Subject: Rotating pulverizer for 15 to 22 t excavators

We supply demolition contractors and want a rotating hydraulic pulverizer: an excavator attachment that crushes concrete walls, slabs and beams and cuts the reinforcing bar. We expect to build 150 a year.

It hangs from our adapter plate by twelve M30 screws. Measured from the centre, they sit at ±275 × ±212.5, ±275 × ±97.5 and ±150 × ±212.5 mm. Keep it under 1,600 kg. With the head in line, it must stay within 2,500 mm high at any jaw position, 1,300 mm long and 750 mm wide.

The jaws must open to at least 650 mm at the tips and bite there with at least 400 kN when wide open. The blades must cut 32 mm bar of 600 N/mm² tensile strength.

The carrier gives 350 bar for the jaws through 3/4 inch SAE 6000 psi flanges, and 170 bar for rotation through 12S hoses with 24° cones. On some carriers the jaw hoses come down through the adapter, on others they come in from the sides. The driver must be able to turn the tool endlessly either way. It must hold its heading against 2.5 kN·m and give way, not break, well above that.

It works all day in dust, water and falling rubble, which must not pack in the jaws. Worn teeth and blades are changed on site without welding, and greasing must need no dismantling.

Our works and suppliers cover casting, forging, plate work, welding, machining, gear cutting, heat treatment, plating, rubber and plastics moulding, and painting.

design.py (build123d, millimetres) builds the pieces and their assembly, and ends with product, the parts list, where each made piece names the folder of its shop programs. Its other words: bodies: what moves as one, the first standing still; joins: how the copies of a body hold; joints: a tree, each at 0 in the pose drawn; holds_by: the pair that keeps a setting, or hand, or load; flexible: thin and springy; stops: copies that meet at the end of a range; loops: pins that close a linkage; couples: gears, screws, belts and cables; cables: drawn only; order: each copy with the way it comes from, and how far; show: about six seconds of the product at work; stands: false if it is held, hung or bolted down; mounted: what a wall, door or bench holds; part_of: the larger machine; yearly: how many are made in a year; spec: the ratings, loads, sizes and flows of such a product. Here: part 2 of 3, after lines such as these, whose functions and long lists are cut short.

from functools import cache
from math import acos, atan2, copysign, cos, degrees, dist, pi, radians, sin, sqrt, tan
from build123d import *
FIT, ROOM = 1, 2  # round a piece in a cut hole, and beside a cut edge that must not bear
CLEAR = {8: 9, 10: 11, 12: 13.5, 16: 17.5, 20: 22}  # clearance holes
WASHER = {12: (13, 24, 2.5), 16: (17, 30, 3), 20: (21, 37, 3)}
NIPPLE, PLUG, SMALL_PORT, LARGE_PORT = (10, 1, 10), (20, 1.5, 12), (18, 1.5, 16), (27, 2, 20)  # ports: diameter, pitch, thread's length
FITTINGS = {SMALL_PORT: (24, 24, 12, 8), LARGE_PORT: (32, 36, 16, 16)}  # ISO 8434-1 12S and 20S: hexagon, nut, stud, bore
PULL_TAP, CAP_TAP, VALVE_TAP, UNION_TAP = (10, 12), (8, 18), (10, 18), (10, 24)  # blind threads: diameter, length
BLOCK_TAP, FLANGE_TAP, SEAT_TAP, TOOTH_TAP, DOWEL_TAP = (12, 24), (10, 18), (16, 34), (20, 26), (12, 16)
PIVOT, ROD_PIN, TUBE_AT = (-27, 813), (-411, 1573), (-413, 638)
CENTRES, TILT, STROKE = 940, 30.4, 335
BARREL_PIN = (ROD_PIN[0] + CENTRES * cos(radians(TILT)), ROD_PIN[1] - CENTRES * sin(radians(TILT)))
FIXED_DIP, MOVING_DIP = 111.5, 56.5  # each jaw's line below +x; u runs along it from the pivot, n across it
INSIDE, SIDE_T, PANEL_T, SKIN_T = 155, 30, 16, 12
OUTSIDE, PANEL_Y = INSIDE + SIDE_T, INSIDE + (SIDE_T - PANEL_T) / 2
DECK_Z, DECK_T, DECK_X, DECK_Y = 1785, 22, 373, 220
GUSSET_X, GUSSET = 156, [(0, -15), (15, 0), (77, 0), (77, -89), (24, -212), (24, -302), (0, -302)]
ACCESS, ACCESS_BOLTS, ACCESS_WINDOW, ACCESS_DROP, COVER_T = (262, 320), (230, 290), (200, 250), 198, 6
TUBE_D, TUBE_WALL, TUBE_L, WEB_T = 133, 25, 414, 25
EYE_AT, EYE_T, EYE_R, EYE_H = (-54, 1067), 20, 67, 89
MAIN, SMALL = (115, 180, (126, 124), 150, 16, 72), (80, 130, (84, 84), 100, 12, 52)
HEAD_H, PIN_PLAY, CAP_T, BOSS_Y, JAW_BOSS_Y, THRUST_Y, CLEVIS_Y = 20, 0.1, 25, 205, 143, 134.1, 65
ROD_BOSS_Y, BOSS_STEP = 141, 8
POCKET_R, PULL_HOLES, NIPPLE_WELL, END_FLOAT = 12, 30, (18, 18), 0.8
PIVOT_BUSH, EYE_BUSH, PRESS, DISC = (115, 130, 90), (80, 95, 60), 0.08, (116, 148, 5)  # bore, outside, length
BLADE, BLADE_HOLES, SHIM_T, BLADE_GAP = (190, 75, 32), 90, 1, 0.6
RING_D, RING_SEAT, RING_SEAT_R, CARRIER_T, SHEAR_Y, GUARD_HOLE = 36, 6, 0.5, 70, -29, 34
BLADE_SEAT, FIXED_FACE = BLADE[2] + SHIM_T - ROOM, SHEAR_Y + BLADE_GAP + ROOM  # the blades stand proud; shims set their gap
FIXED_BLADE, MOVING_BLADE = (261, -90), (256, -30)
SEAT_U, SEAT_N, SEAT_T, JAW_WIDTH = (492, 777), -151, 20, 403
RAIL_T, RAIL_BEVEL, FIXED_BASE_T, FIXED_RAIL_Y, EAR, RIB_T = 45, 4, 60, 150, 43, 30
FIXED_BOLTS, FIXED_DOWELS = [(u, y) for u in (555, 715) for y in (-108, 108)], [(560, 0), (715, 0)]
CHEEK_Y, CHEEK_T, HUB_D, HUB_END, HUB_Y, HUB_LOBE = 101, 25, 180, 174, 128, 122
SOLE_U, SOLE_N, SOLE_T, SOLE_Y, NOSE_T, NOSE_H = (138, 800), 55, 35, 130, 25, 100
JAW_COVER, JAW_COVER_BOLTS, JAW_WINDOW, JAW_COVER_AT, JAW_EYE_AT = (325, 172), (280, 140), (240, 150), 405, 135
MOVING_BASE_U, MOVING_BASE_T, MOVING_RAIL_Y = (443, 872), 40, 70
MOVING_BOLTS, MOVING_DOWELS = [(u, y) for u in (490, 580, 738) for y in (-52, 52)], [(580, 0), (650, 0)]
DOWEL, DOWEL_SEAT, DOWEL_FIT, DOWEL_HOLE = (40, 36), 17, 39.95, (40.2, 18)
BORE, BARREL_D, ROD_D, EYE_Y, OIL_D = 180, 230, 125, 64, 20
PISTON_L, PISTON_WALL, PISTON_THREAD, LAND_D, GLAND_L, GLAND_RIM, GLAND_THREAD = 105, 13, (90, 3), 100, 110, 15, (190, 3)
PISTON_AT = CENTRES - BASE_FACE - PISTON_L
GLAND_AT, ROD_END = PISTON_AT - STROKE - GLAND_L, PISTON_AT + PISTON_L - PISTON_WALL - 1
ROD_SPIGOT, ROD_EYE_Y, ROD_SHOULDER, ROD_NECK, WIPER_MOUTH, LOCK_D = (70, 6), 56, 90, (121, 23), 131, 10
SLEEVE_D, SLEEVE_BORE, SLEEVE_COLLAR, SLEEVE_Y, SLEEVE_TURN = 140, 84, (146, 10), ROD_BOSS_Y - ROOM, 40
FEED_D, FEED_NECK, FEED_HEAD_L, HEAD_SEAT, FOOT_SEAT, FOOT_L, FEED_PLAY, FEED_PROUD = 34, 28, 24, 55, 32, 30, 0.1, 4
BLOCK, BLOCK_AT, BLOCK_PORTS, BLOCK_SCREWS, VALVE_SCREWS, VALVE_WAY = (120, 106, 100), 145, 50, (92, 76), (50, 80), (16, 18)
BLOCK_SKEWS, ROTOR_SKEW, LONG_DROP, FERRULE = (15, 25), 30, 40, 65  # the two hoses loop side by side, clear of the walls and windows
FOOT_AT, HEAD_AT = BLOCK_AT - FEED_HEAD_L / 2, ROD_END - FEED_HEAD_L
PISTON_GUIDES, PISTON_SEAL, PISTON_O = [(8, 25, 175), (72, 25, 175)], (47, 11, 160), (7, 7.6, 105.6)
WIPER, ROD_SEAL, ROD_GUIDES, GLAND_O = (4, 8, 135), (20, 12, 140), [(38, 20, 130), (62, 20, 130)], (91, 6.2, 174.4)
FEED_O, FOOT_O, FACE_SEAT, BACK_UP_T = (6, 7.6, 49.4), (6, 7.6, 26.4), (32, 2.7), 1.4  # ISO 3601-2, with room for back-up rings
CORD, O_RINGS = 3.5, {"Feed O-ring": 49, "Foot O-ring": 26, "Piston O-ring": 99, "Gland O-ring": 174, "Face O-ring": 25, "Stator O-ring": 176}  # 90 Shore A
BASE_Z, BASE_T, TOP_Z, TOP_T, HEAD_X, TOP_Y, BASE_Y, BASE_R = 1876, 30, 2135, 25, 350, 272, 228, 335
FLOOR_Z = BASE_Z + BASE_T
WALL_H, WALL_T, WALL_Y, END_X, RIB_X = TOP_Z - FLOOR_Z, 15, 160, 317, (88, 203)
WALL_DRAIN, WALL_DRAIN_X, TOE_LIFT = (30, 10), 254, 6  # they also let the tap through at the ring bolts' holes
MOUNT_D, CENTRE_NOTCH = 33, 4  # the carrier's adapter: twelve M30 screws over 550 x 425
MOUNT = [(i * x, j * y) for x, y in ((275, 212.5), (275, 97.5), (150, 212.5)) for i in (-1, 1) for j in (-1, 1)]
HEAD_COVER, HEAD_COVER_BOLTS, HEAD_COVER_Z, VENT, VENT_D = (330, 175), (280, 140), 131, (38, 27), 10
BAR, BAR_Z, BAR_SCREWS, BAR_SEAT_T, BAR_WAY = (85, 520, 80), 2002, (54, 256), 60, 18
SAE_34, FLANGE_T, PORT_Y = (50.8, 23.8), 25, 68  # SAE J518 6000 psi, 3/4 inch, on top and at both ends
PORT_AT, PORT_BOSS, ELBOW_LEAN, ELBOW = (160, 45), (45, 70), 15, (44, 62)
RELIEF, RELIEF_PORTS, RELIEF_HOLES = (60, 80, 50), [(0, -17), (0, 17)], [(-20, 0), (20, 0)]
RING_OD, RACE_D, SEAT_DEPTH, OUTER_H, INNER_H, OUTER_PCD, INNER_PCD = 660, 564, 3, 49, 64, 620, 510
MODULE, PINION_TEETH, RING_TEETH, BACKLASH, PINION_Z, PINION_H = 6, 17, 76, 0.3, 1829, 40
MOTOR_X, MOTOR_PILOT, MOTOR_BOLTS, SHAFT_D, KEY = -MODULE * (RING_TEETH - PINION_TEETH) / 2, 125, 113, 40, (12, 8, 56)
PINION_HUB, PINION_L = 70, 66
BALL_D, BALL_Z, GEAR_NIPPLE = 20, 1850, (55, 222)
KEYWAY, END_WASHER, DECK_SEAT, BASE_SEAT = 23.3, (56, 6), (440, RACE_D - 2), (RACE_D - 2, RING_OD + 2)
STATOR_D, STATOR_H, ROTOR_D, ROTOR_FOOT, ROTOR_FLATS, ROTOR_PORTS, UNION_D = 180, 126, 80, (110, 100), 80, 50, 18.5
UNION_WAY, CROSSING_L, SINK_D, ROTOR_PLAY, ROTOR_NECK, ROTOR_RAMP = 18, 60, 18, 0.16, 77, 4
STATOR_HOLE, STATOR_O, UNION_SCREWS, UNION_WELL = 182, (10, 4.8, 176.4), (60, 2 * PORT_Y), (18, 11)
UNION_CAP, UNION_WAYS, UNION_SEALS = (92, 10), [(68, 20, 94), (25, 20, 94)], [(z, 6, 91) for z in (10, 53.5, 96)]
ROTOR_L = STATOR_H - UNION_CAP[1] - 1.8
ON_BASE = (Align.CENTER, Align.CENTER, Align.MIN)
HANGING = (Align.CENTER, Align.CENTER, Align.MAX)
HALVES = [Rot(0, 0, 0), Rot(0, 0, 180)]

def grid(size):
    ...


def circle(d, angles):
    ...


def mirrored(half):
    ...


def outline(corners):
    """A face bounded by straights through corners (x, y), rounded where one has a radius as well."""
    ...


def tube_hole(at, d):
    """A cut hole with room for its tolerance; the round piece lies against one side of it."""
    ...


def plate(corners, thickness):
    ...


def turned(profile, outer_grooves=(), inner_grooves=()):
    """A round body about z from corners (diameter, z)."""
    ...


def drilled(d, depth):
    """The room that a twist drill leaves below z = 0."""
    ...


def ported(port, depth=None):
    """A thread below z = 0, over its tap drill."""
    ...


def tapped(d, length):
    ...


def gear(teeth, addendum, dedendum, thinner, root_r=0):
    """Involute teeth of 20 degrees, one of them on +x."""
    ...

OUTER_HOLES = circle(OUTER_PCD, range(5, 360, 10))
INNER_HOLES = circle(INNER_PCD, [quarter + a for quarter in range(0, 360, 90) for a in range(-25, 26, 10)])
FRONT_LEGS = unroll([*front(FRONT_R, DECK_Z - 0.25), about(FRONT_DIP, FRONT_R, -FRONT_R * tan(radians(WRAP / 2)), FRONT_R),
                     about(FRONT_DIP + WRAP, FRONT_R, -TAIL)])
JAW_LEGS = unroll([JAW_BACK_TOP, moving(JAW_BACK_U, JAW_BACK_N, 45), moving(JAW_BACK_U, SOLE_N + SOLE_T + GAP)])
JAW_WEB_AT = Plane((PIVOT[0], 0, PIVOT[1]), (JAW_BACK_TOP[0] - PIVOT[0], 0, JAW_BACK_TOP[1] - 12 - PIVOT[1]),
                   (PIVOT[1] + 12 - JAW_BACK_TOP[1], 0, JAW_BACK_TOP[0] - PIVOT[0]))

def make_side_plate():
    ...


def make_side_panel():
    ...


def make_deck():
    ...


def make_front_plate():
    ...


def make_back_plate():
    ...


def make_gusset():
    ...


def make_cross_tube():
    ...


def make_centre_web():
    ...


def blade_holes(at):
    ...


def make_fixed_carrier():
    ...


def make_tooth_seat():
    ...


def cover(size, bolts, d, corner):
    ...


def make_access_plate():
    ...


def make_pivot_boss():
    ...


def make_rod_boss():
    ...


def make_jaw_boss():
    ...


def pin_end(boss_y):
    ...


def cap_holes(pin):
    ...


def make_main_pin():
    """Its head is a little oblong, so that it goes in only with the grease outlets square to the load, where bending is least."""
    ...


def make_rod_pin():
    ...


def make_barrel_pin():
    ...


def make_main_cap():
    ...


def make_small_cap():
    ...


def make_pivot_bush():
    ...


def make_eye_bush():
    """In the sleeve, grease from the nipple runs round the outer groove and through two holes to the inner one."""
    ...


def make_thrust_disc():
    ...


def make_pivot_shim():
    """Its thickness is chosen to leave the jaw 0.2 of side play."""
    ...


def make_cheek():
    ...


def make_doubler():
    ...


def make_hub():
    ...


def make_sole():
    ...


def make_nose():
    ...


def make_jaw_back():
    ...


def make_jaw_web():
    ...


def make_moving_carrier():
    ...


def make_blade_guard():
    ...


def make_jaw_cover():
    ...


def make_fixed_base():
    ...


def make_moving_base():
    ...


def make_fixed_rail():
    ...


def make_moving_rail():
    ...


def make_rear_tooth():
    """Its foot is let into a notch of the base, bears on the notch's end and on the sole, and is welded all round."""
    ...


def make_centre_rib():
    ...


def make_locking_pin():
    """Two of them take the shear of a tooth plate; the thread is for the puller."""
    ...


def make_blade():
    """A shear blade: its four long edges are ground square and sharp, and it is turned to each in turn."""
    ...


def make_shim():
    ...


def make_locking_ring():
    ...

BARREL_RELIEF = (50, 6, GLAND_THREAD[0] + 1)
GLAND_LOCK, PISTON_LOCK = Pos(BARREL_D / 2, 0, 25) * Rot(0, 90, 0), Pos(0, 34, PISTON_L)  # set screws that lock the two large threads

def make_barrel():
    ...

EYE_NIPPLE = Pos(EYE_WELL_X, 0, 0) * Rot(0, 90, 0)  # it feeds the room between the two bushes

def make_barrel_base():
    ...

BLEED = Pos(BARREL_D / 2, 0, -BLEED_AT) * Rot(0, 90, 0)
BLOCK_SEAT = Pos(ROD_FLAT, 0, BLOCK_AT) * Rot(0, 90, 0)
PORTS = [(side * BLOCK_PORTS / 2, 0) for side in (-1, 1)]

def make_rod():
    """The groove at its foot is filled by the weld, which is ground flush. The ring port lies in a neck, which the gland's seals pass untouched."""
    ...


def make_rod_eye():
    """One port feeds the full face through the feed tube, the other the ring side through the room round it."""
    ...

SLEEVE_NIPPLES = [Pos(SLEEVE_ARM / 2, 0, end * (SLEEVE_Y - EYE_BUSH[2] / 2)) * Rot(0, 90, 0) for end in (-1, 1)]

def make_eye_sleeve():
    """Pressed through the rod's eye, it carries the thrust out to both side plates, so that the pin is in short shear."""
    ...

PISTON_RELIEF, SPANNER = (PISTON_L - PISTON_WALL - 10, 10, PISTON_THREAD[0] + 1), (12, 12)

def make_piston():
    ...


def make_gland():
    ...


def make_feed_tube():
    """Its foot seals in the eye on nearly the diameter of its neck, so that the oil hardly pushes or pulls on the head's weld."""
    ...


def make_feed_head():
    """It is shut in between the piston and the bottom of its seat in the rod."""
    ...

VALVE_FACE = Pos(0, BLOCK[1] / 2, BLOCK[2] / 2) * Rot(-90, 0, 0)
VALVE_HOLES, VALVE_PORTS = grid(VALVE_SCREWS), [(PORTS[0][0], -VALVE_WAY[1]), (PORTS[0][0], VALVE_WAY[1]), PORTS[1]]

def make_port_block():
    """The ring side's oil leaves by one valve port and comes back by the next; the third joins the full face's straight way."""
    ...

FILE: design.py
# ---- Head

def make_head_top():
    with BuildPart() as part:
        with BuildSketch():
            Rectangle(2 * HEAD_X, 2 * TOP_Y)
            add(outline(mirrored([(245, 62, 10), (135, 145, 10), (-135, 145, 10), (-245, 62, 10)])), mode=Mode.SUBTRACT)
            with Locations(MOUNT):
                Circle(MOUNT_D / 2, mode=Mode.SUBTRACT)
            with Locations(mirrored([(0, TOP_Y)])):
                RegularPolygon(CENTRE_NOTCH, 4, mode=Mode.SUBTRACT)
        extrude(amount=TOP_T)
    return part.part


MOTOR_HOLES = [(MOTOR_X + x, y) for x, y in grid((MOTOR_BOLTS, MOTOR_BOLTS))]

GEAR_NIPPLES = [half * Pos(*GEAR_NIPPLE, BASE_T) for half in HALVES]  # over the slewing ring's teeth
STATOR_LEAD_IN = 3  # deep, at 30 degrees


def make_head_base():
    with BuildPart() as part:
        with BuildSketch():
            add(outline(mirrored([(HEAD_X, BASE_Y), (0, BASE_R + 22, BASE_R), (-HEAD_X, BASE_Y)])))
            for holes, d in (([(0, 0)], STATOR_HOLE), ([(MOTOR_X, 0)], MOTOR_PILOT), (OUTER_HOLES, 16), (MOTOR_HOLES, 12)):
                with Locations(holes):
                    Circle(d / 2, mode=Mode.SUBTRACT)
        extrude(amount=BASE_T)
        add(ring(*BASE_SEAT, SEAT_DEPTH), mode=Mode.SUBTRACT)
        Cone(STATOR_HOLE / 2 + STATOR_LEAD_IN * tan(radians(30)), STATOR_HOLE / 2, STATOR_LEAD_IN, align=ON_BASE, mode=Mode.SUBTRACT)
        with Locations(GEAR_NIPPLES):
            add(ported(NIPPLE, BASE_T), mode=Mode.SUBTRACT)
    return part.part


def make_side_wall():
    with BuildPart() as part:
        with BuildSketch():
            Rectangle(2 * END_X, WALL_H, align=(Align.CENTER, Align.MIN))
            with Locations((0, BAR_Z + BAR[2] / 2 - FLOOR_Z)):
                RectangleRounded(BAR[0] + 14, BAR[2] + 10, 8, mode=Mode.SUBTRACT)
            add(tube_hole(PORT_AT, PORT_BOSS[0]), mode=Mode.SUBTRACT)
            with GridLocations(2 * WALL_DRAIN_X, 0, 2, 1):
                RectangleRounded(WALL_DRAIN[0], 2 * WALL_DRAIN[1], 8, mode=Mode.SUBTRACT)
        extrude(amount=WALL_T)
    return part.part


def make_end_wall():
    with BuildPart() as part:
        with BuildSketch():
            add(outline([(-BASE_Y, 0), (BASE_Y, 0), (TOP_Y - 8, WALL_H), (8 - TOP_Y, WALL_H)]))
            with Locations((0, HEAD_COVER_Z)):
                with GridLocations(150, 0, 2, 1):
                    RectangleRounded(100, 110, 35, mode=Mode.SUBTRACT)
                with Locations(grid(HEAD_COVER_BOLTS)):
                    Circle(12 / 2, mode=Mode.SUBTRACT)
            with Locations(VENT):
                Circle(VENT_D / 2, mode=Mode.SUBTRACT)
        extrude(amount=WALL_T)
    return part.part


def head_rib(edge):
    return plate([(0, 10), (10, 0), *edge, (77, WALL_H), (10, WALL_H), (0, WALL_H - 10)], WALL_T)


def make_inner_rib():
    return head_rib([(106, 0), (112, TOE_LIFT), (140, TOE_LIFT), (140, 52, 60)])


def make_outer_rib():
    return head_rib([(95, 0)])


def make_bar_seat():
    with BuildPart() as part:
        Box(BAR[0], BAR_SEAT_T, BAR_Z - FLOOR_Z, align=ON_BASE)
        with Locations([(side * BAR_SCREWS[0] / 2, 0, BAR_Z - FLOOR_Z) for side in (-1, 1)]):
            add(tapped(*SEAT_TAP), mode=Mode.SUBTRACT)
    return part.part


def make_port_boss():
    d, pitch, length = SMALL_PORT
    with BuildPart() as part:
        add(ring(d - pitch, *PORT_BOSS))
        with Locations(Pos(0, 0, PORT_BOSS[1]), Rot(180, 0, 0)):
            Hole(d / 2, length)
    return part.part


def make_head_cover():
    return cover(HEAD_COVER, HEAD_COVER_BOLTS, 12, 15)


BAR_ENDS = [half * Pos(0, -BAR[1] / 2, BAR[2] / 2) * Rot(90, 0, 0) for half in HALVES]
TOP_PORTS = [(0, -PORT_Y), (0, PORT_Y)]
BAR_TOPS = [Pos(*at, BAR[2]) * Rot(0, 0, 90) for at in TOP_PORTS]


def make_connection_bar():
    """The carrier's two hoses bolt on at the top or at the ends; the blanking flanges shut the other pair of ports."""
    with BuildPart() as part:
        Box(*BAR, align=ON_BASE)
        for holes, d in ((grid(BAR_SCREWS), CLEAR[16]), (TOP_PORTS, OIL_D)):
            with Locations(holes):
                Hole(d / 2)
        with Locations((0, 0, BAR[2])), Locations(grid(UNION_SCREWS)):
            CounterBoreHole(CLEAR[10] / 2, UNION_WELL[0] / 2, UNION_WELL[1])
        with Locations(Rot(180, 0, 0)), Locations(TOP_PORTS):
            Hole(FACE_SEAT[0] / 2, FACE_SEAT[1])
        with Locations(BAR_ENDS):
            add(drilled(BAR_WAY, BAR[1] / 2 - PORT_Y), mode=Mode.SUBTRACT)
        with Locations(BAR_ENDS + BAR_TOPS), Locations(grid(SAE_34)):
            add(tapped(*FLANGE_TAP), mode=Mode.SUBTRACT)
    return part.part


# ---- Rotary union and pinion

STATOR_INSIDE = [(UNION_CAP[0] + 1, STATOR_H), (UNION_CAP[0] + 1, ROTOR_L - 0.2), (ROTOR_D, ROTOR_L - 0.2), (ROTOR_D, 3), (ROTOR_D + 2, 0)]
CROSSINGS = [half * Pos(0, -STATOR_D / 2, z + width / 2) * Rot(90, 0, 0) for half, (z, width, _) in zip(HALVES, UNION_WAYS)]


def make_stator():
    with BuildPart() as part:
        add(turned([*STATOR_INSIDE, (STATOR_D, 0), (STATOR_D, STATOR_H)], [STATOR_O], UNION_WAYS + UNION_SEALS))
        for port, crossing in zip(TOP_PORTS, CROSSINGS):
            with Locations((*port, STATOR_H)):
                add(drilled(UNION_WAY, STATOR_H - crossing.position.Z), mode=Mode.SUBTRACT)
            with Locations(crossing):
                add(ported(PLUG, CROSSING_L), mode=Mode.SUBTRACT)
        with Locations((0, 0, STATOR_H)), Locations(grid(UNION_SCREWS)):
            add(tapped(*UNION_TAP), mode=Mode.SUBTRACT)
    return part.part


ROTOR_OUTSIDE = [(ROTOR_D - 3, ROTOR_L), (ROTOR_D - ROTOR_PLAY, ROTOR_L - 4), (ROTOR_D - ROTOR_PLAY, -0.2), (ROTOR_FOOT[0], -0.2), (ROTOR_FOOT[0], -ROTOR_FOOT[1])]
ROTOR_NECKS = [[(ROTOR_D - ROTOR_PLAY, z + width + ROTOR_RAMP), (ROTOR_NECK, z + width), (ROTOR_NECK, z), (ROTOR_D - ROTOR_PLAY, z - ROTOR_RAMP)]
               for z, width, _ in UNION_WAYS]  # the cross holes pass under the seals without touching them
ROTOR_MOUTHS = [half * Pos(0, -ROTOR_PORTS / 2, -ROTOR_FOOT[1]) * Rot(180, 0, 0) for half in HALVES]
ROTOR_SCREWS, FLAT_H, ROTOR_RELIEF = circle(44, (0, 180)), 34, (-0.2, 4, ROTOR_D - 1.5)


def make_rotor():
    with BuildPart() as part:
        add(turned([(0, ROTOR_L), *ROTOR_OUTSIDE[:2], *ROTOR_NECKS[0], *ROTOR_NECKS[1], *ROTOR_OUTSIDE[2:], (0, -ROTOR_FOOT[1])], [ROTOR_RELIEF]))
        with Locations([half * Pos(ROTOR_FLATS / 2, 0, -ROTOR_FOOT[1]) for half in HALVES]):
            Box(ROTOR_D, 2 * ROTOR_D, FLAT_H, align=(Align.MIN, Align.CENTER, Align.MIN), mode=Mode.SUBTRACT)
        for mouth, crossing in zip(ROTOR_MOUTHS, CROSSINGS):
            with Locations(mouth):
                add([ported(LARGE_PORT), drilled(UNION_WAY, ROTOR_FOOT[1] + crossing.position.Z + 5)], mode=Mode.SUBTRACT)
            with Locations(crossing):
                add(drilled(UNION_D, (STATOR_D - ROTOR_PORTS) / 2 - 2), mode=Mode.SUBTRACT)
        with Locations((0, 0, ROTOR_L)), Locations(ROTOR_SCREWS):
            add(tapped(*CAP_TAP), mode=Mode.SUBTRACT)
    return part.part


def make_rotor_cap():
    with BuildPart() as part:
        Cylinder(UNION_CAP[0] / 2, UNION_CAP[1], align=ON_BASE)
        with Locations((0, 0, UNION_CAP[1])), Locations(ROTOR_SCREWS):
            CounterSinkHole(CLEAR[8] / 2, SINK_D / 2, counter_sink_angle=90)
    return part.part


def make_pinion():
    with BuildPart() as part:
        with BuildSketch():
            add(gear(PINION_TEETH, 1, 1.25, BACKLASH, 3.1))
        extrude(amount=PINION_H)
        Cylinder(PINION_HUB / 2, PINION_L, align=ON_BASE)
        with BuildSketch():
            Circle(SHAFT_D / 2)
            Rectangle(KEYWAY, KEY[0], align=(Align.MIN, Align.CENTER))  # DIN 6885
        extrude(amount=PINION_L, mode=Mode.SUBTRACT)
    return part.part


def make_end_washer():
    return ring(CLEAR[12], *END_WASHER)


# ---- Bought parts

def ring(bore, outside, height):
    return turned([(bore, 0), (outside, 0), (outside, height), (bore, height)])


def hexagon(across, height):
    with BuildPart() as part:
        with BuildSketch():
            RegularPolygon(across / 2, 6, major_radius=False)
        extrude(amount=height)
    return part.part


@cache
def socket_screw(d, length):
    head = {8: 13, 10: 16}.get(d, 1.5 * d)
    with BuildPart() as part:
        add(turned([(0, -length), (d, -length), (d, 0), (head, 0), (head, 0.9 * d), (head - 0.2 * d, d), (0, d)]))
        with Locations((0, 0, 0.45 * d)):
            add(hexagon({8: 6, 10: 8, 12: 10, 16: 14, 20: 17}[d], d), mode=Mode.SUBTRACT)
    return part.part

@cache
def hex_bolt(d, length):
    height = 0.625 * d
    with BuildPart() as part:
        add(hexagon(1.5 * d, height))
        add(turned([(0, 0), (1.8 * d, 0), (1.8 * d, height - 0.1 * d), (1.45 * d, height), (0, height)]), mode=Mode.INTERSECT)
        Cylinder(d / 2, length, align=HANGING)
    return part.part


@cache
def o_ring(name):
    return Torus((O_RINGS[name] + CORD) / 2, CORD / 2)


def seal(groove, d):
    """A ring that fills its groove and reaches to diameter d."""
    return ring(*sorted((groove[2], d)), groove[1] - 0.4)


def back_up(groove, d):
    return ring(*sorted((groove[2], d)), BACK_UP_T)


def guide(groove, d):
    """A length of strip, with a gap between its ends that lets the oil by."""
    with BuildPart() as part:
        add(seal(groove, d))
        Box(d, 6, d, align=(Align.MIN, Align.CENTER, Align.CENTER), mode=Mode.SUBTRACT)
    return part.part


def v_ring():
    """Stretched onto the rotor, with its lip on the deck, it keeps rubble out of the gear's room and the grease in."""
    bore, d = ROTOR_FOOT[0] - 2.4, ROTOR_FOOT[0] + 14  # its free bore is 99
    return turned([(bore, 4.5), (d - 2, -0.2), (d, 1), (d - 10, 5.5), (d, 6.5), (d - 8, 13.5), (bore, 13.5)])


@cache
def nipple():
    with BuildPart() as part:
        add(hexagon(11, 4))
        add(turned([(0, -5.5), (NIPPLE[0], -5.5), (NIPPLE[0], 1), (5, 1), (5, 7), (6.5, 8.5), (4, 11), (0, 11)]))
    return part.part


def plug():
    with BuildPart() as part:
        Cylinder(PLUG[0] / 2, 10, align=HANGING)
        with Locations((0, 0, -6)):
            add(hexagon(10, 6), mode=Mode.SUBTRACT)
    return part.part

def set_screw(length):
    with BuildPart() as part:
        Cylinder(LOCK_D / 2, length, align=HANGING)
        add(hexagon(5, 5).moved(Pos(0, 0, -5)), mode=Mode.SUBTRACT)
    return part.part


def weld_nut():
    with BuildPart() as part:
        add(hexagon(24, 14.8))
        Hole(16 / 2)
    return part.part


@cache
def fitting(port):
    """A stud with the hose's nut on it."""
    across, nut, stud, bore = FITTINGS[port]
    with BuildPart() as part:
        add([hexagon(across, 10), hexagon(nut, 18).moved(Pos(0, 0, 14)), ring(bore, port[0], 34 + stud).moved(Pos(0, 0, -stud))])
        Hole(bore / 2)
    return part.part


@cache
def elbow(port, drop=0):
    """A stud with a swivel-nut elbow on it; its leg points along +y."""
    (_, nut, _, bore), leg, rise, r = FITTINGS[port], ELBOW[0], ELBOW[1] + drop, port[0] / 2
    with BuildPart() as part:
        add(fitting(port))
        Cylinder(r, rise, align=ON_BASE)
        with Locations(Pos(0, 0, rise) * Rot(-90, 0, 0)):
            Sphere(r + 3)
            Cylinder(r, leg, align=ON_BASE)
            add(hexagon(nut, 16).moved(Pos(0, 0, 20)))
            Cylinder(bore / 2 - 0.2, leg, align=ON_BASE, mode=Mode.SUBTRACT)
        Cylinder(bore / 2, rise + bore / 2 + 1, align=ON_BASE, mode=Mode.SUBTRACT)
    return part.part


def flange(stub=0):
    x, y = SAE_34[0] / 2 + 10, SAE_34[1] / 2 + 9
    with BuildPart() as part:
        add(plate(mirrored([(x, y - 2, 8), (0, 1.6 * y, 0.7 * x), (-x, y - 2, 8)]), FLANGE_T))
        if stub:
            Cylinder(17, FLANGE_T + stub, align=ON_BASE)
            Hole(OIL_D / 2)
        with Locations(grid(SAE_34)):
            Hole(CLEAR[10] / 2)
    return part.part


@cache
def lifting_eye():
    middle = EYE_H - EYE_R
    with BuildPart() as part:
        with BuildSketch():
            with Locations((0, middle)):
                Circle(EYE_R)
            Rectangle(2 * EYE_R, EYE_H, align=(Align.CENTER, Align.MIN), mode=Mode.INTERSECT)
            with Locations((0, middle + 16)):
                Circle(23, mode=Mode.SUBTRACT)
        extrude(amount=EYE_T / 2, both=True)
        Box(2 * EYE_R, 8, EYE_T + 8, align=(Align.CENTER, Align.MIN, Align.CENTER))
        for face in (0, 180):
            with Locations(Rot(0, face, 0) * Pos(0, middle, EYE_T / 2)), Locations(circle(2 * EYE_R - 24, range(45, 136, 18))):
                Hole(3.5, 2)
    return part.part


RING_NIPPLES = [half * Pos(RING_OD / 2 - 12, 0, 20) * Rot(0, 90, 0) for half in HALVES]


def outer_ring():
    with BuildPart() as part:
        add(turned([(RACE_D, 0), (RING_OD - 4, 0), (RING_OD, 2), (RING_OD, OUTER_H - 11), (RING_OD - 6, OUTER_H - 11), (RING_OD - 6, OUTER_H), (RACE_D, OUTER_H)]))
        with Locations((0, 0, BALL_Z - BASE_Z - SEAT_DEPTH + OUTER_H)):
            Torus(RACE_D / 2 - 1, BALL_D / 2 + 0.05, mode=Mode.SUBTRACT)
        with Locations(OUTER_HOLES):
            Hole(CLEAR[16] / 2)
        with Locations(RING_NIPPLES):
            Cylinder(13, 20, align=ON_BASE, mode=Mode.SUBTRACT)
            Hole(NIPPLE[0] / 2, 8)
    return part.part


def inner_ring():
    with BuildPart() as part:
        with BuildSketch():
            Circle(RACE_D / 2 - 2)
            add(gear(RING_TEETH, 1.25, 0.8, -BACKLASH), mode=Mode.SUBTRACT)
            with Locations(INNER_HOLES):
                Circle(16 / 2, mode=Mode.SUBTRACT)
        extrude(amount=INNER_H)
        with Locations((0, 0, BALL_Z - DECK_Z - DECK_T + SEAT_DEPTH)):
            Torus(RACE_D / 2 - 1, BALL_D / 2)  # the row of balls
    return part.part


MOTOR_FACE = Pos(57, 0, 194) * Rot(0, 90, 0)
SHAFT_END = PINION_Z + 1 - FLOOR_Z


def motor():
    with BuildPart() as part:
        for size, corner, height in ((146, 16, 20), (114, 30, 226)):
            with BuildSketch():
                RectangleRounded(size, size, corner)
            extrude(amount=height)
        Cylinder(MOTOR_PILOT / 2 - 0.05, 8, align=HANGING)
        Cylinder(25.05, 80, mode=Mode.SUBTRACT)
        with Locations(grid((MOTOR_BOLTS, MOTOR_BOLTS))):
            Hole(CLEAR[12] / 2)
        with Locations(MOTOR_FACE), Locations(RELIEF_HOLES):
            Hole(8 / 2, 18)
    return part.part


def key():
    with BuildPart() as part:
        with BuildSketch(Plane.YZ.offset(SHAFT_D / 2 - 5)):
            SlotOverall(KEY[2], KEY[0] - 0.02, rotation=90)
        extrude(amount=KEY[1])
    return part.part


def motor_shaft():
    shoulder = SHAFT_END + PINION_L - 1
    with BuildPart() as part:
        add(turned([(12, SHAFT_END), (SHAFT_D - 0.03, SHAFT_END), (SHAFT_D - 0.03, shoulder), (50, shoulder), (50, 39.9), (0, 39.9), (0, SHAFT_END + 28), (12, SHAFT_END + 28)]))
        add(key().moved(Pos(0, 0, SHAFT_END + PINION_L / 2)), mode=Mode.SUBTRACT)
    return part.part


def relief_valve():
    with BuildPart() as part:
        Box(*RELIEF, align=ON_BASE)
        with Locations([half * Pos(0, -RELIEF[1] / 2, 28) * Rot(90, 0, 0) for half in HALVES]):
            add(hexagon(24, 30))
        with Locations(RELIEF_HOLES):
            Hole(CLEAR[8] / 2)
        with Locations((0, 0, RELIEF[2])), Locations(RELIEF_PORTS):
            Hole(SMALL_PORT[0] / 2, SMALL_PORT[2])
    return part.part


def speed_valve():
    with BuildPart() as part:
        Box(90, BLOCK[2], 50, align=ON_BASE)
        with Locations([half * Pos(45, 0, 25) * Rot(0, 90, 0) for half in HALVES]):
            add(hexagon(30, 12))
        with Locations(VALVE_HOLES):
            Hole(CLEAR[10] / 2)
    return part.part


def sunk_screw():
    with BuildPart() as part:
        add(turned([(0, 0), (17.9, 0), (8, -4.95), (8, -25), (0, -25)]))
        add(hexagon(5, 3).moved(Pos(0, 0, -3)), mode=Mode.SUBTRACT)
    return part.part


# ---- Places

def side(y):
    """For a piece drawn in side view: its thickness runs from y toward the viewer."""
    return Pos(0, y, 0) * Rot(90, 0, 0)


def pair(inside, thickness):
    return [side(-inside), side(inside + thickness)]


def at_pin(point, dip=0):
    return Pos(point[0], 0, point[1]) * Rot(0, dip, 0)


def on(faces, points, rise):
    return [face * Pos(*point, rise) for face in faces for point in points]


def seated(groove):
    return Pos(0, 0, groove[0] + 0.2)


def centred(groove):
    return Pos(0, 0, groove[0] + groove[1] / 2)


def flanks(groove):
    return [Pos(0, 0, groove[0]), Pos(0, 0, groove[0] + groove[1] - BACK_UP_T)]


FLIP = Rot(180, 0, 0)
FIXED, MOVING = at_pin(PIVOT, FIXED_DIP), at_pin(PIVOT, MOVING_DIP)
HINGE, UPPER_EYE, LOWER_EYE = at_pin(PIVOT), at_pin(ROD_PIN), at_pin(BARREL_PIN, MOVING_DIP)
CYLINDER = at_pin(ROD_PIN, 90 + TILT) * HALVES[1]
PISTON, GLAND, BASE = (CYLINDER * Pos(0, 0, z) for z in (PISTON_AT, GLAND_AT, CENTRES))
FEED_FOOT, FEED_HEAD, SLEEVE = CYLINDER * Pos(0, 0, FOOT_AT), CYLINDER * Pos(0, 0, HEAD_AT), CYLINDER * Rot(0, SLEEVE_TURN, 0) * side(0)
BLOCK_ELBOWS = [CYLINDER * BLOCK_SEAT * Pos(*port, BLOCK[2]) * Rot(0, 0, 90 + skew) for port, skew in zip(PORTS, BLOCK_SKEWS)]
ACCESS_FACES = ([half * side(-PANEL_Y - PANEL_T) * Pos(0, DECK_Z - ACCESS_DROP) for half in HALVES]
                + [FRONT_LEGS[0][0].location * Pos(ACCESS_DROP, 0, SKIN_T / 2) * Rot(0, 0, 90)])
JAW_FACE = JAW_LEGS[0][0].location * Pos(0, 0, SKIN_T / 2)
JAW_HATCH = JAW_FACE * Pos(JAW_COVER_AT, 0)
BLADE_SEATS = [FIXED * side(SHEAR_Y + BLADE_GAP + BLADE[2] + SHIM_T) * Pos(FIXED_BLADE),
               MOVING * side(SHEAR_Y - BLADE[2] - SHIM_T) * Pos(MOVING_BLADE) * FLIP]
SEAT_BACK, SOLE_BACK = FIXED * Pos(0, 0, SEAT_N) * FLIP, MOVING * Pos(0, 0, SOLE_N + SOLE_T)
CAP_SEATS = [frame * side(HEAD_H - y) * pin_end(y) for frame, y in ((HINGE, BOSS_Y), (UPPER_EYE, BOSS_Y), (LOWER_EYE, JAW_BOSS_Y))]
FLOOR, UNION = Pos(0, 0, FLOOR_Z), Pos(0, 0, BAR_Z - STATOR_H)
MOTOR, BAR_AT, OUTER_AT = FLOOR * Pos(MOTOR_X, 0), Pos(0, 0, BAR_Z), Pos(0, 0, BASE_Z + SEAT_DEPTH - OUTER_H)
SHAFT = MOTOR * HALVES[1]
ENDS = [half * FLOOR * Rot(0, 0, 90) * side(-END_X) for half in HALVES]
HEAD_HATCHES = [end * Pos(0, HEAD_COVER_Z, WALL_T) for end in ENDS]
PORT_BOSSES = [FLOOR * Pos(PORT_AT[0], 0, PORT_AT[1]) * half * side(10 - WALL_Y) for half in HALVES]
INLETS = [p * Pos(0, 0, PORT_BOSS[1]) * Rot(0, 0, lean) for p, lean in zip(PORT_BOSSES, (-ELBOW_LEAN, ELBOW_LEAN))]
SMALL_FITTINGS = [p * FLIP for p in PORT_BOSSES] + on([MOTOR * MOTOR_FACE], RELIEF_PORTS, RELIEF[2])
NIPPLES = [HINGE * side(NIPPLE_WELL[1] - BOSS_Y), CAP_SEATS[0], *[SLEEVE * p for p in SLEEVE_NIPPLES], BASE * EYE_NIPPLE,
           *[OUTER_AT * p for p in RING_NIPPLES], *[Pos(0, 0, BASE_Z) * p for p in GEAR_NIPPLES]]
ROTOR_ELBOWS = [UNION * mouth * Rot(0, 0, turn + ROTOR_SKEW) for mouth, turn in zip(ROTOR_MOUTHS, (-90, 90))]

if __name__ == "__main__":
    assembly = Compound(children=[
        *[p * make_side_plate() for p in pair(INSIDE, SIDE_T)],  # Side plate
        *[p * make_side_panel() for p in pair(PANEL_Y, PANEL_T)],  # Side panel
        Pos(0, 0, DECK_Z) * make_deck(),  # Deck-1
        Pos() * make_front_plate(),  # Front plate-1
        Pos() * make_back_plate(),  # Back plate-1
        *[half * Pos(x - SKIN_T / 2, PANEL_Y + PANEL_T, DECK_Z) * Rot(0, 0, 90) * side(0) * make_gusset() for half in HALVES[::-1] for x in (-GUSSET_X, GUSSET_X)],  # Gusset
        at_pin(TUBE_AT) * side(TUBE_L / 2) * make_cross_tube(),  # Cross tube-1
        FIXED * side(FIXED_FACE + (CARRIER_T + WEB_T) / 2) * make_centre_web(),  # Centre web-1
        FIXED * side(FIXED_FACE + CARRIER_T) * make_fixed_carrier(),  # Fixed carrier-1
        FIXED * Pos(0, 0, SEAT_N) * make_tooth_seat(),  # Tooth seat-1
        *[HINGE * half * side(-THRUST_Y) * make_pivot_boss() for half in HALVES],  # Pivot boss
        *[UPPER_EYE * half * side(-ROD_BOSS_Y) * make_rod_boss() for half in HALVES],  # Rod boss
        *[at_pin(EYE_AT) * half * Pos(0, OUTSIDE, 0) * Rot(0, 90, 0) * lifting_eye() for half in HALVES[::-1]],  # Lifting eye
        JAW_FACE * Pos(JAW_EYE_AT, 0) * Rot(90, 0, 0) * lifting_eye(),  # Lifting eye-3
        *[p * make_access_plate() for p in ACCESS_FACES],  # Access plate
        *[p * ring(*WASHER[16]) for p in on(ACCESS_FACES, grid(ACCESS_BOLTS), COVER_T)],  # Access washer
        *[p * hex_bolt(16, 25) for p in on(ACCESS_FACES[:2], grid(ACCESS_BOLTS), COVER_T + WASHER[16][2])],  # Access bolt
        *[p * hex_bolt(16, 40) for p in on(ACCESS_FACES[2:], grid(ACCESS_BOLTS), COVER_T + WASHER[16][2])],  # Front bolt
        *[p * FLIP * weld_nut() for p in on(ACCESS_FACES[2:], grid(ACCESS_BOLTS), -SKIN_T)],  # Front nut

        *[p * make_cheek() for p in pair(CHEEK_Y, CHEEK_T)],  # Cheek
        *[p * make_doubler() for p in pair(CHEEK_Y - CHEEK_T, CHEEK_T)],  # Doubler
        HINGE * side(HUB_Y) * make_hub(),  # Hub-1
        MOVING * Pos(0, 0, SOLE_N) * make_sole(),  # Sole-1
        MOVING * Pos(SOLE_U[1] + NOSE_T, 0, SOLE_N) * Rot(0, -90, 0) * make_nose(),  # Nose-1
        Pos() * make_jaw_back(),  # Jaw back-1
        JAW_WEB_AT.location * Pos(0, 0, -SKIN_T / 2) * make_jaw_web(),  # Jaw web-1
        MOVING * side(SHEAR_Y - ROOM) * make_moving_carrier(),  # Moving carrier-1
        MOVING * side(-CHEEK_Y) * make_blade_guard(),  # Blade guard-1
        *[LOWER_EYE * half * side(-CLEVIS_Y) * make_jaw_boss() for half in HALVES],  # Jaw boss
        *[HINGE * half * side(PIVOT_BUSH[2] - HUB_Y) * make_pivot_bush() for half in HALVES],  # Pivot bush
        *[HINGE * half * side(-HUB_Y - 0.1) * make_thrust_disc() for half in HALVES],  # Thrust disc
        *[HINGE * half * side(-HUB_Y - 0.1 - DISC[2]) * make_pivot_shim() for half in HALVES],  # Pivot shim
        JAW_HATCH * make_jaw_cover(),  # Jaw cover-1
        *[p * ring(*WASHER[12]) for p in on([JAW_HATCH], grid(JAW_COVER_BOLTS), COVER_T) + on(HEAD_HATCHES, grid(HEAD_COVER_BOLTS), COVER_T)],  # Cover washer
        *[p * hex_bolt(12, 25) for p in on([JAW_HATCH], grid(JAW_COVER_BOLTS), COVER_T + WASHER[12][2]) + on(HEAD_HATCHES, grid(HEAD_COVER_BOLTS), COVER_T + WASHER[12][2])],  # Cover bolt

        FIXED * Pos(0, 0, SEAT_N + SEAT_T) * make_fixed_base(),  # Fixed base-1
        *[FIXED * p * make_fixed_rail() for p in pair(FIXED_RAIL_Y, RAIL_T)],  # Fixed rail
        FIXED * Pos(0, 0, SEAT_N + SEAT_T + FIXED_BASE_T) * side(RIB_T / 2) * make_centre_rib(),  # Centre rib-1
        MOVING * Pos(0, 0, SOLE_N) * FLIP * make_moving_base(),  # Moving base-1
        *[MOVING * p * make_moving_rail() for p in pair(MOVING_RAIL_Y, RAIL_T)],  # Moving rail
        MOVING * side(RAIL_T / 2) * make_rear_tooth(),  # Rear tooth-1
        *[p * make_locking_pin() for p in on([SEAT_BACK], FIXED_DOWELS, -SEAT_T - DOWEL_SEAT) + on([SOLE_BACK], MOVING_DOWELS, -SOLE_T - DOWEL_SEAT)],  # Locking pin
        *[p * ring(*WASHER[20]) for p in on([SEAT_BACK], FIXED_BOLTS, 0) + on([SOLE_BACK], MOVING_BOLTS, 0)],  # Tooth washer

        *[p * socket_screw(20, 45) for p in on([SEAT_BACK], FIXED_BOLTS, WASHER[20][2])],  # Seat screw
        *[p * socket_screw(20, 60) for p in on([SOLE_BACK], MOVING_BOLTS, WASHER[20][2])],  # Sole screw
        *[p * make_shim() for p in BLADE_SEATS],  # Shim
        *[p * Pos(0, 0, SHIM_T) * make_blade() for p in BLADE_SEATS],  # Blade
        *[p * make_locking_ring() for p in on(BLADE_SEATS, blade_holes((0, 0)), -RING_SEAT)],  # Locking ring
        *[p * FLIP * socket_screw(20, 70) for p in on(BLADE_SEATS, blade_holes((0, 0)), BLADE_SEAT - CARRIER_T)],  # Blade screw

        HINGE * side(HEAD_H - BOSS_Y) * make_main_pin(),  # Main pin-1
        UPPER_EYE * side(HEAD_H - BOSS_Y) * make_rod_pin(),  # Rod pin-1
        LOWER_EYE * side(HEAD_H - JAW_BOSS_Y) * make_barrel_pin(),  # Barrel pin-1
        CAP_SEATS[0] * make_main_cap(),  # Main cap-1
        *[p * make_small_cap() for p in CAP_SEATS[1:]],  # Small cap

        *[p * socket_screw(16, 35) for p in on(CAP_SEATS[:1], cap_holes(MAIN), CAP_T - 16)],  # Main cap screw
        *[p * socket_screw(12, 30) for p in on(CAP_SEATS[1:], cap_holes(SMALL), CAP_T - 12)],  # Small cap screw
        *[p * nipple() for p in NIPPLES],  # Grease nipple

        CYLINDER * make_rod(),  # Rod-1
        CYLINDER * make_rod_eye(),  # Rod eye-1
        SLEEVE * make_eye_sleeve(),  # Eye sleeve-1
        FEED_FOOT * make_feed_tube(),  # Feed tube-1
        FEED_HEAD * make_feed_head(),  # Feed head-1
        FEED_HEAD * centred(FEED_O) * o_ring("Feed O-ring"),  # Feed O-ring-1
        *[FEED_HEAD * p * back_up(FEED_O, HEAD_SEAT) for p in flanks(FEED_O)],  # Feed back-up
        FEED_FOOT * centred(FOOT_O) * o_ring("Foot O-ring"),  # Foot O-ring-1
        *[FEED_FOOT * p * back_up(FOOT_O, FOOT_SEAT) for p in flanks(FOOT_O)],  # Foot back-up
        PISTON * make_piston(),  # Piston-1
        PISTON * PISTON_LOCK * Pos(0, 0, -2) * set_screw(12),  # Piston lock-1
        PISTON * centred(PISTON_O) * o_ring("Piston O-ring"),  # Piston O-ring-1
        *[PISTON * p * back_up(PISTON_O, LAND_D) for p in flanks(PISTON_O)],  # Piston back-up
        PISTON * seated(PISTON_SEAL) * seal(PISTON_SEAL, BORE + 3),  # Piston seal-1
        *[PISTON * seated(g) * guide(g, BORE - 0.1) for g in PISTON_GUIDES],  # Piston guide
        GLAND * make_gland(),  # Gland-1
        GLAND * centred(GLAND_O) * Pos(0, 0, BACK_UP_T / 2) * o_ring("Gland O-ring"),  # Gland O-ring-1
        GLAND * flanks(GLAND_O)[0] * back_up(GLAND_O, BORE),  # Gland back-up-1
        GLAND * seated(ROD_SEAL) * seal(ROD_SEAL, ROD_D - 2),  # Rod seal-1
        GLAND * seated(WIPER) * seal(WIPER, ROD_D - 1.2),  # Wiper-1
        *[GLAND * seated(g) * guide(g, ROD_D + 0.15) for g in ROD_GUIDES],  # Rod guide
        GLAND * Pos(0, 0, GLAND_RIM) * make_barrel(),  # Barrel-1
        GLAND * Pos(0, 0, GLAND_RIM) * GLAND_LOCK * set_screw(20),  # Gland lock-1
        BASE * make_barrel_base(),  # Barrel base-1
        *[eye * half * side(EYE_BUSH[2] - y) * make_eye_bush() for eye, y in ((CYLINDER, SLEEVE_Y), (BASE, EYE_Y)) for half in HALVES],  # Eye bush
        *[p * Pos(0, 0, -1) * plug() for p in (BASE * BLEED, *[UNION * c for c in CROSSINGS])],  # Plug
        CYLINDER * BLOCK_SEAT * make_port_block(),  # Port block-1
        *[p * o_ring("Face O-ring") for p in on([CYLINDER * BLOCK_SEAT], PORTS, FACE_SEAT[1] / 2) + on([BAR_AT], TOP_PORTS, FACE_SEAT[1] / 2)],  # Face O-ring
        *[p * socket_screw(12, 120) for p in on([CYLINDER * BLOCK_SEAT], grid(BLOCK_SCREWS), BLOCK[2])],  # Block screw
        CYLINDER * BLOCK_SEAT * VALVE_FACE * speed_valve(),  # Speed valve-1
        *[p * socket_screw(10, 65) for p in on([CYLINDER * BLOCK_SEAT * VALVE_FACE], VALVE_HOLES, 50)],  # Valve screw
        *[p * elbow(LARGE_PORT) for p in BLOCK_ELBOWS[:1] + ROTOR_ELBOWS],  # Hose elbow
        BLOCK_ELBOWS[1] * elbow(LARGE_PORT, LONG_DROP),  # Long elbow-1

        Pos(0, 0, TOP_Z) * make_head_top(),  # Head top-1
        Pos(0, 0, BASE_Z) * make_head_base(),  # Head base-1
        *[FLOOR * p * make_side_wall() for p in pair(WALL_Y, WALL_T)],  # Side wall
        *[p * make_end_wall() for p in ENDS],  # End wall
        *[half * FLOOR * Pos(x - WALL_T / 2, WALL_Y + WALL_T) * Rot(0, 0, 90) * side(0) * make_inner_rib() for half in HALVES[::-1] for x in (-RIB_X[0], RIB_X[0])],  # Inner rib
        *[half * FLOOR * Pos(x - WALL_T / 2, WALL_Y + WALL_T) * Rot(0, 0, 90) * side(0) * make_outer_rib() for half in HALVES[::-1] for x in (-RIB_X[1], RIB_X[1])],  # Outer rib
        *[half * FLOOR * Pos(0, -BAR_SCREWS[1] / 2) * make_bar_seat() for half in HALVES],  # Bar seat
        *[p * make_port_boss() for p in PORT_BOSSES],  # Port boss
        *[p * elbow(SMALL_PORT) for p in INLETS],  # Inlet elbow
        *[p * make_head_cover() for p in HEAD_HATCHES],  # Head cover
        BAR_AT * make_connection_bar(),  # Connection bar-1
        *[p * socket_screw(16, 110) for p in on([BAR_AT], grid(BAR_SCREWS), BAR[2])],  # Bar screw
        *[BAR_AT * p * flange() for p in BAR_ENDS],  # Blanking flange
        *[BAR_AT * p * flange(30) for p in BAR_TOPS],  # Hose flange
        *[BAR_AT * p * socket_screw(10, 40) for p in on(BAR_ENDS + BAR_TOPS, grid(SAE_34), FLANGE_T)],  # Flange screw
        *[p * socket_screw(10, 90) for p in on([BAR_AT], grid(UNION_SCREWS), BAR[2] - UNION_WELL[1])],  # Union screw
        UNION * make_stator(),  # Stator-1
        UNION * centred(STATOR_O) * o_ring("Stator O-ring"),  # Stator O-ring-1
        UNION * make_rotor(),  # Rotor-1
        Pos(0, 0, DECK_Z + DECK_T) * v_ring(),  # Deck seal-1
        UNION * Pos(0, 0, ROTOR_L) * make_rotor_cap(),  # Rotor cap-1
        *[p * sunk_screw() for p in on([UNION], ROTOR_SCREWS, ROTOR_L + UNION_CAP[1])],  # Rotor screw
        *[UNION * seated(g) * seal(g, ROTOR_D - 1.6) for g in UNION_SEALS],  # Union seal
        MOTOR * motor(),  # Motor-1
        SHAFT * motor_shaft(),  # Motor shaft-1
        SHAFT * Pos(0, 0, SHAFT_END + PINION_L / 2) * key(),  # Key-1
        SHAFT * Pos(0, 0, PINION_Z - FLOOR_Z) * make_pinion(),  # Pinion-1
        SHAFT * Pos(0, 0, PINION_Z - FLOOR_Z) * FLIP * make_end_washer(),  # End washer-1
        SHAFT * Pos(0, 0, PINION_Z - FLOOR_Z - END_WASHER[1]) * FLIP * socket_screw(12, 30),  # Pinion screw-1
        *[p * socket_screw(12, 45) for p in on([FLOOR], MOTOR_HOLES, 20)],  # Motor screw
        MOTOR * MOTOR_FACE * relief_valve(),  # Relief valve-1
        *[p * socket_screw(8, 65) for p in on([MOTOR * MOTOR_FACE], RELIEF_HOLES, RELIEF[2])],  # Relief screw
        *[p * fitting(SMALL_PORT) for p in SMALL_FITTINGS],  # Hose fitting
        OUTER_AT * outer_ring(),  # Outer ring-1
        Pos(0, 0, DECK_Z + DECK_T - SEAT_DEPTH) * inner_ring(),  # Inner ring-1
        *[p * hex_bolt(16, 70) for p in on([OUTER_AT * FLIP], OUTER_HOLES, 0)],  # Ring bolt
        *[Pos(*at, DECK_Z) * FLIP * ring(*WASHER[16]) for at in INNER_HOLES],  # Deck washer
        *[Pos(*at, DECK_Z - WASHER[16][2]) * FLIP * socket_screw(16, 55) for at in INNER_HOLES],  # Deck screw
    ])


# ---- The product

def n(name, *numbers):
    """Names of copies: n("Pin", 3) is Pin-1 to Pin-3, n("Pin", 2, 3) Pin-2 to Pin-3."""
    first, last = (1, 1, *numbers)[-2:]
    return [f"{name}-{k}" for k in range(first, last + 1)]


def made(material, finish, *names):
    return {name: {"folder": name.lower().replace(" ", "_"), "material": material, "finish": finish, "threads": THREADS.get(name, [])} for name in names}


def bought(name, finish="zinc steel", material="steel C45", *threads):
    return {"bought": name, "finish": finish, "material": material, "threads": list(threads)}


def thread(size, male, start, end, place=Pos()):
    return {"male": male, "d": size[0], "pitch": size[1], "from": point(place, 0, 0, start), "to": point(place, 0, 0, end)}


def point(place, *at):
    return [round(v, 3) for v in (place * Pos(*at)).position]


def way(place, *along):
    return [round(v, 5) for v in (place * Pos(*(along or (0, 0, 1)))).position - place.position]


def put(copies, come_from, travel):
    return {"put": [copies] if isinstance(copies, str) else copies, "from": come_from, "travel": travel}


def stretched(*copies):
    # Seals are stretched or folded into their grooves
    return [{"put": [copy], "in_place": "wound" if "guide" in copy else "opened"} for copy in copies]


def joined(kind, *pairs):
    """Every copy on the left of a pair to every copy on its right."""
    return [[a, b, kind] for left, right in pairs for a in left for b in right]


def each(kind, left, right):
    return [[a, b, kind] for a, b in zip(left, right)]


def hose(d, *ends):
    return {"d": d, "finish": "black rubber", "through": [[body, point(place, *at), way(place, *along)] for body, place, at, along in ends]}


def corner(a, b, opposite):
    return degrees(acos((a * a + b * b - opposite ** 2) / (2 * a * b)))


FRAME, LEVER = dist(PIVOT, ROD_PIN), dist(PIVOT, BARREL_PIN)
SWING = round(corner(FRAME, LEVER, CENTRES + STROKE) - corner(FRAME, LEVER, CENTRES), 3)
NOD = round(corner(FRAME, CENTRES, LEVER) - corner(FRAME, CENTRES + STROKE, LEVER), 3)
PRESSURE, SLEW_PRESSURE, CLOSED_MOMENT = 350, 170, 180e6  # bar, bar, and N mm left at the shut jaw after friction
VALVE_MOUTHS = on([CYLINDER * BLOCK_SEAT * VALVE_FACE], VALVE_PORTS, -12)
HOSE_LOOPS = [[((265, -125, 1670), (0.75, 0.1, -0.5)), ((305, -15, 1525), (-0.55, 0.7, -0.5))],  # places and headings; the hoses are 950 and 1020 long
              [((280, -70, 1670), (0.85, 0.3, -0.55)), ((310, 75, 1550), (-0.6, 0.7, -0.35))]]
THRUST = PRESSURE / 10 * pi * BORE ** 2 / 4
THREADS = {"Rod": [thread(PISTON_THREAD, True, PISTON_AT + 30, ROD_END)], "Piston": [thread(PISTON_THREAD, False, 25, PISTON_RELIEF[0])],
           "Gland": [thread(GLAND_THREAD, True, GLAND_RIM + 6, 60)], "Barrel": [thread(GLAND_THREAD, False, 0, BARREL_RELIEF[0])]}
PAINT, S355, ALLOY, PU = "light grey paint", "structural steel S355", "alloy steel 42CrMo4", "TPU"
UP, DOWN, NEAR, FAR, AHEAD, BEHIND = [0, 0, 1], [0, 0, -1], [0, -1, 0], [0, 1, 0], [1, 0, 0], [-1, 0, 0]
OUT, MOUTH, BITE = way(CYLINDER), way(FIXED), way(MOVING, 0, 0, -1)
ABOVE, BACK, JAW_OUT = way(CYLINDER, 1, 0, 0), way(MOVING), way(JAW_FACE)
SLEWING_RING = "four-point slewing ring 660 x 446, internal teeth m6 z76, sealed"
ORBIT_MOTOR = "hydraulic orbit motor 250 cm3, 170 bar, square flange, 40 keyed shaft"
SIDES, CHEEKS, WALLS, RIBS = n("Side plate", 2), n("Cheek", 2), n("Side wall", 2), n("Inner rib", 4) + n("Outer rib", 4)
FEED_SEALS = ["Feed O-ring-1", *n("Feed back-up", 2), "Foot O-ring-1", *n("Foot back-up", 2)]
PISTON_SEALS = ["Piston O-ring-1", *n("Piston back-up", 2), "Piston seal-1", *n("Piston guide", 2)]
GLAND_SEALS = ["Gland O-ring-1", "Gland back-up-1", "Rod seal-1", "Wiper-1", *n("Rod guide", 2)]

product = {
    "name": "Rotating hydraulic demolition pulverizer", "yearly": 150,
    "stands": False, "mounted": ["Head top-1"], "part_of": "excavator",
    "pieces": {
        **made(S355, PAINT, "Side panel", "Deck", "Front plate", "Back plate", "Gusset", "Fixed carrier", "Pivot boss", "Rod boss", "Access plate",
               "Doubler", "Hub", "Nose", "Jaw back", "Jaw web", "Moving carrier", "Blade guard", "Jaw boss", "Jaw cover", "Barrel", "Barrel base",
               "Rod eye", "Cross tube", "Head top", "Head base", "Side wall", "End wall", "Inner rib", "Outer rib", "Bar seat", "Port boss", "Head cover"),
        **made("wear steel 450 HB", PAINT, "Side plate", "Centre web", "Tooth seat", "Cheek", "Sole",
               "Fixed base", "Fixed rail", "Centre rib", "Moving base", "Moving rail", "Rear tooth"),
        **made(ALLOY, PAINT, "Eye sleeve"),
        **made(S355, "steel", "Feed tube", "Feed head"),
        **made("steel C45", "zinc steel", "Main cap", "Small cap", "Locking ring", "Port block", "Connection bar", "Gland", "Stator", "End washer"),
        **made("steel C45", "steel", "Piston"),
        **made(ALLOY, "steel", "Main pin", "Locking pin"),
        **made("alloy steel 34CrNiMo6", "steel", "Rod pin", "Barrel pin"),
        **made("tool steel O1", "steel", "Blade"),
        **made(ALLOY, "chrome", "Rod", "Rotor"),
        **made("case-hardening steel 16MnCr5", "steel", "Pivot bush", "Eye bush", "Pinion"),
        **made("phosphor bronze", "bronze", "Thrust disc", "Rotor cap"),
        **made("stainless steel 304", "stainless steel", "Shim", "Pivot shim"),

        # Screws are of class 10.9, socket screws 12.9, washers hardened; all screws are set with thread locker, which has no join
        **{name: {"bought": size} for name, size in {
            "Access washer": "ISO7089 M16", "Access bolt": "ISO4017 M16x25", "Front bolt": "ISO4017 M16x40", "Front nut": "ISO4032 M16",
            "Piston lock": "ISO4026 M10x12", "Gland lock": "ISO4026 M10x20", "Cover washer": "ISO7089 M12", "Cover bolt": "ISO4017 M12x25",
            "Deck washer": "ISO7089 M16", "Tooth washer": "ISO7089 M20", "Seat screw": "ISO4762 M20x45", "Sole screw": "ISO4762 M20x60",
            "Blade screw": "ISO4762 M20x70", "Main cap screw": "ISO4762 M16x35", "Small cap screw": "ISO4762 M12x30",
            "Block screw": "ISO4762 M12x120", "Valve screw": "ISO4762 M10x65", "Bar screw": "ISO4762 M16x110", "Flange screw": "ISO4762 M10x40",
            "Union screw": "ISO4762 M10x90", "Rotor screw": "ISO10642 M8x25", "Pinion screw": "ISO4762 M12x30", "Motor screw": "ISO4762 M12x45",
            "Relief screw": "ISO4762 M8x65", "Ring bolt": "ISO4017 M16x70", "Deck screw": "ISO4762 M16x55"}.items()},
        **{name: {"bought": f"ORING {bore}x{CORD}", "material": "rubber NBR"} for name, bore in O_RINGS.items()},
        **{f"{name} back-up": {**bought(f"back-up ring ISO 3601-4, {size} x {BACK_UP_T}", "white plastic", "PTFE"), "flexible": True}
           for name, size in (("Feed", "49.4 x 55"), ("Foot", "26.4 x 32"), ("Piston", "100 x 105.6"), ("Gland", "174.4 x 180"))},
        "Union seal": bought("rotary seal 80 x 91, 400 bar", "black rubber", PU),
        "Deck seal": bought("V-ring V-110S", "black rubber", "rubber NBR"),
        "Piston seal": bought("piston seal 180 x 160, 400 bar", "black rubber", PU),
        "Rod seal": bought("rod seal 125 x 140, 400 bar", "black rubber", PU),
        "Wiper": bought("rod wiper 125 x 135", "black rubber", PU),
        # The guide strips are of PTFE filled with bronze
        "Piston guide": bought("guide strip ISO 10766 25 x 2.5, cut for a 180 bore", "brown plastic", "PTFE"),
        "Rod guide": bought("guide strip 20 x 2.5, cut for a 125 rod", "brown plastic", "PTFE"),
        "Lifting eye": bought("weld-on lifting eye 3.2 t", PAINT, S355),
        "Key": bought("parallel key DIN 6885 A 12 x 8 x 56", "steel"),
        "Grease nipple": bought("grease nipple DIN 71412 M10x1", "zinc steel", "steel C45", thread(NIPPLE, True, 0, -5.5)),
        "Plug": bought("taper plug DIN 906 M20x1.5, with thread sealant", "zinc steel", "steel C45", thread(PLUG, True, 0, -10)),
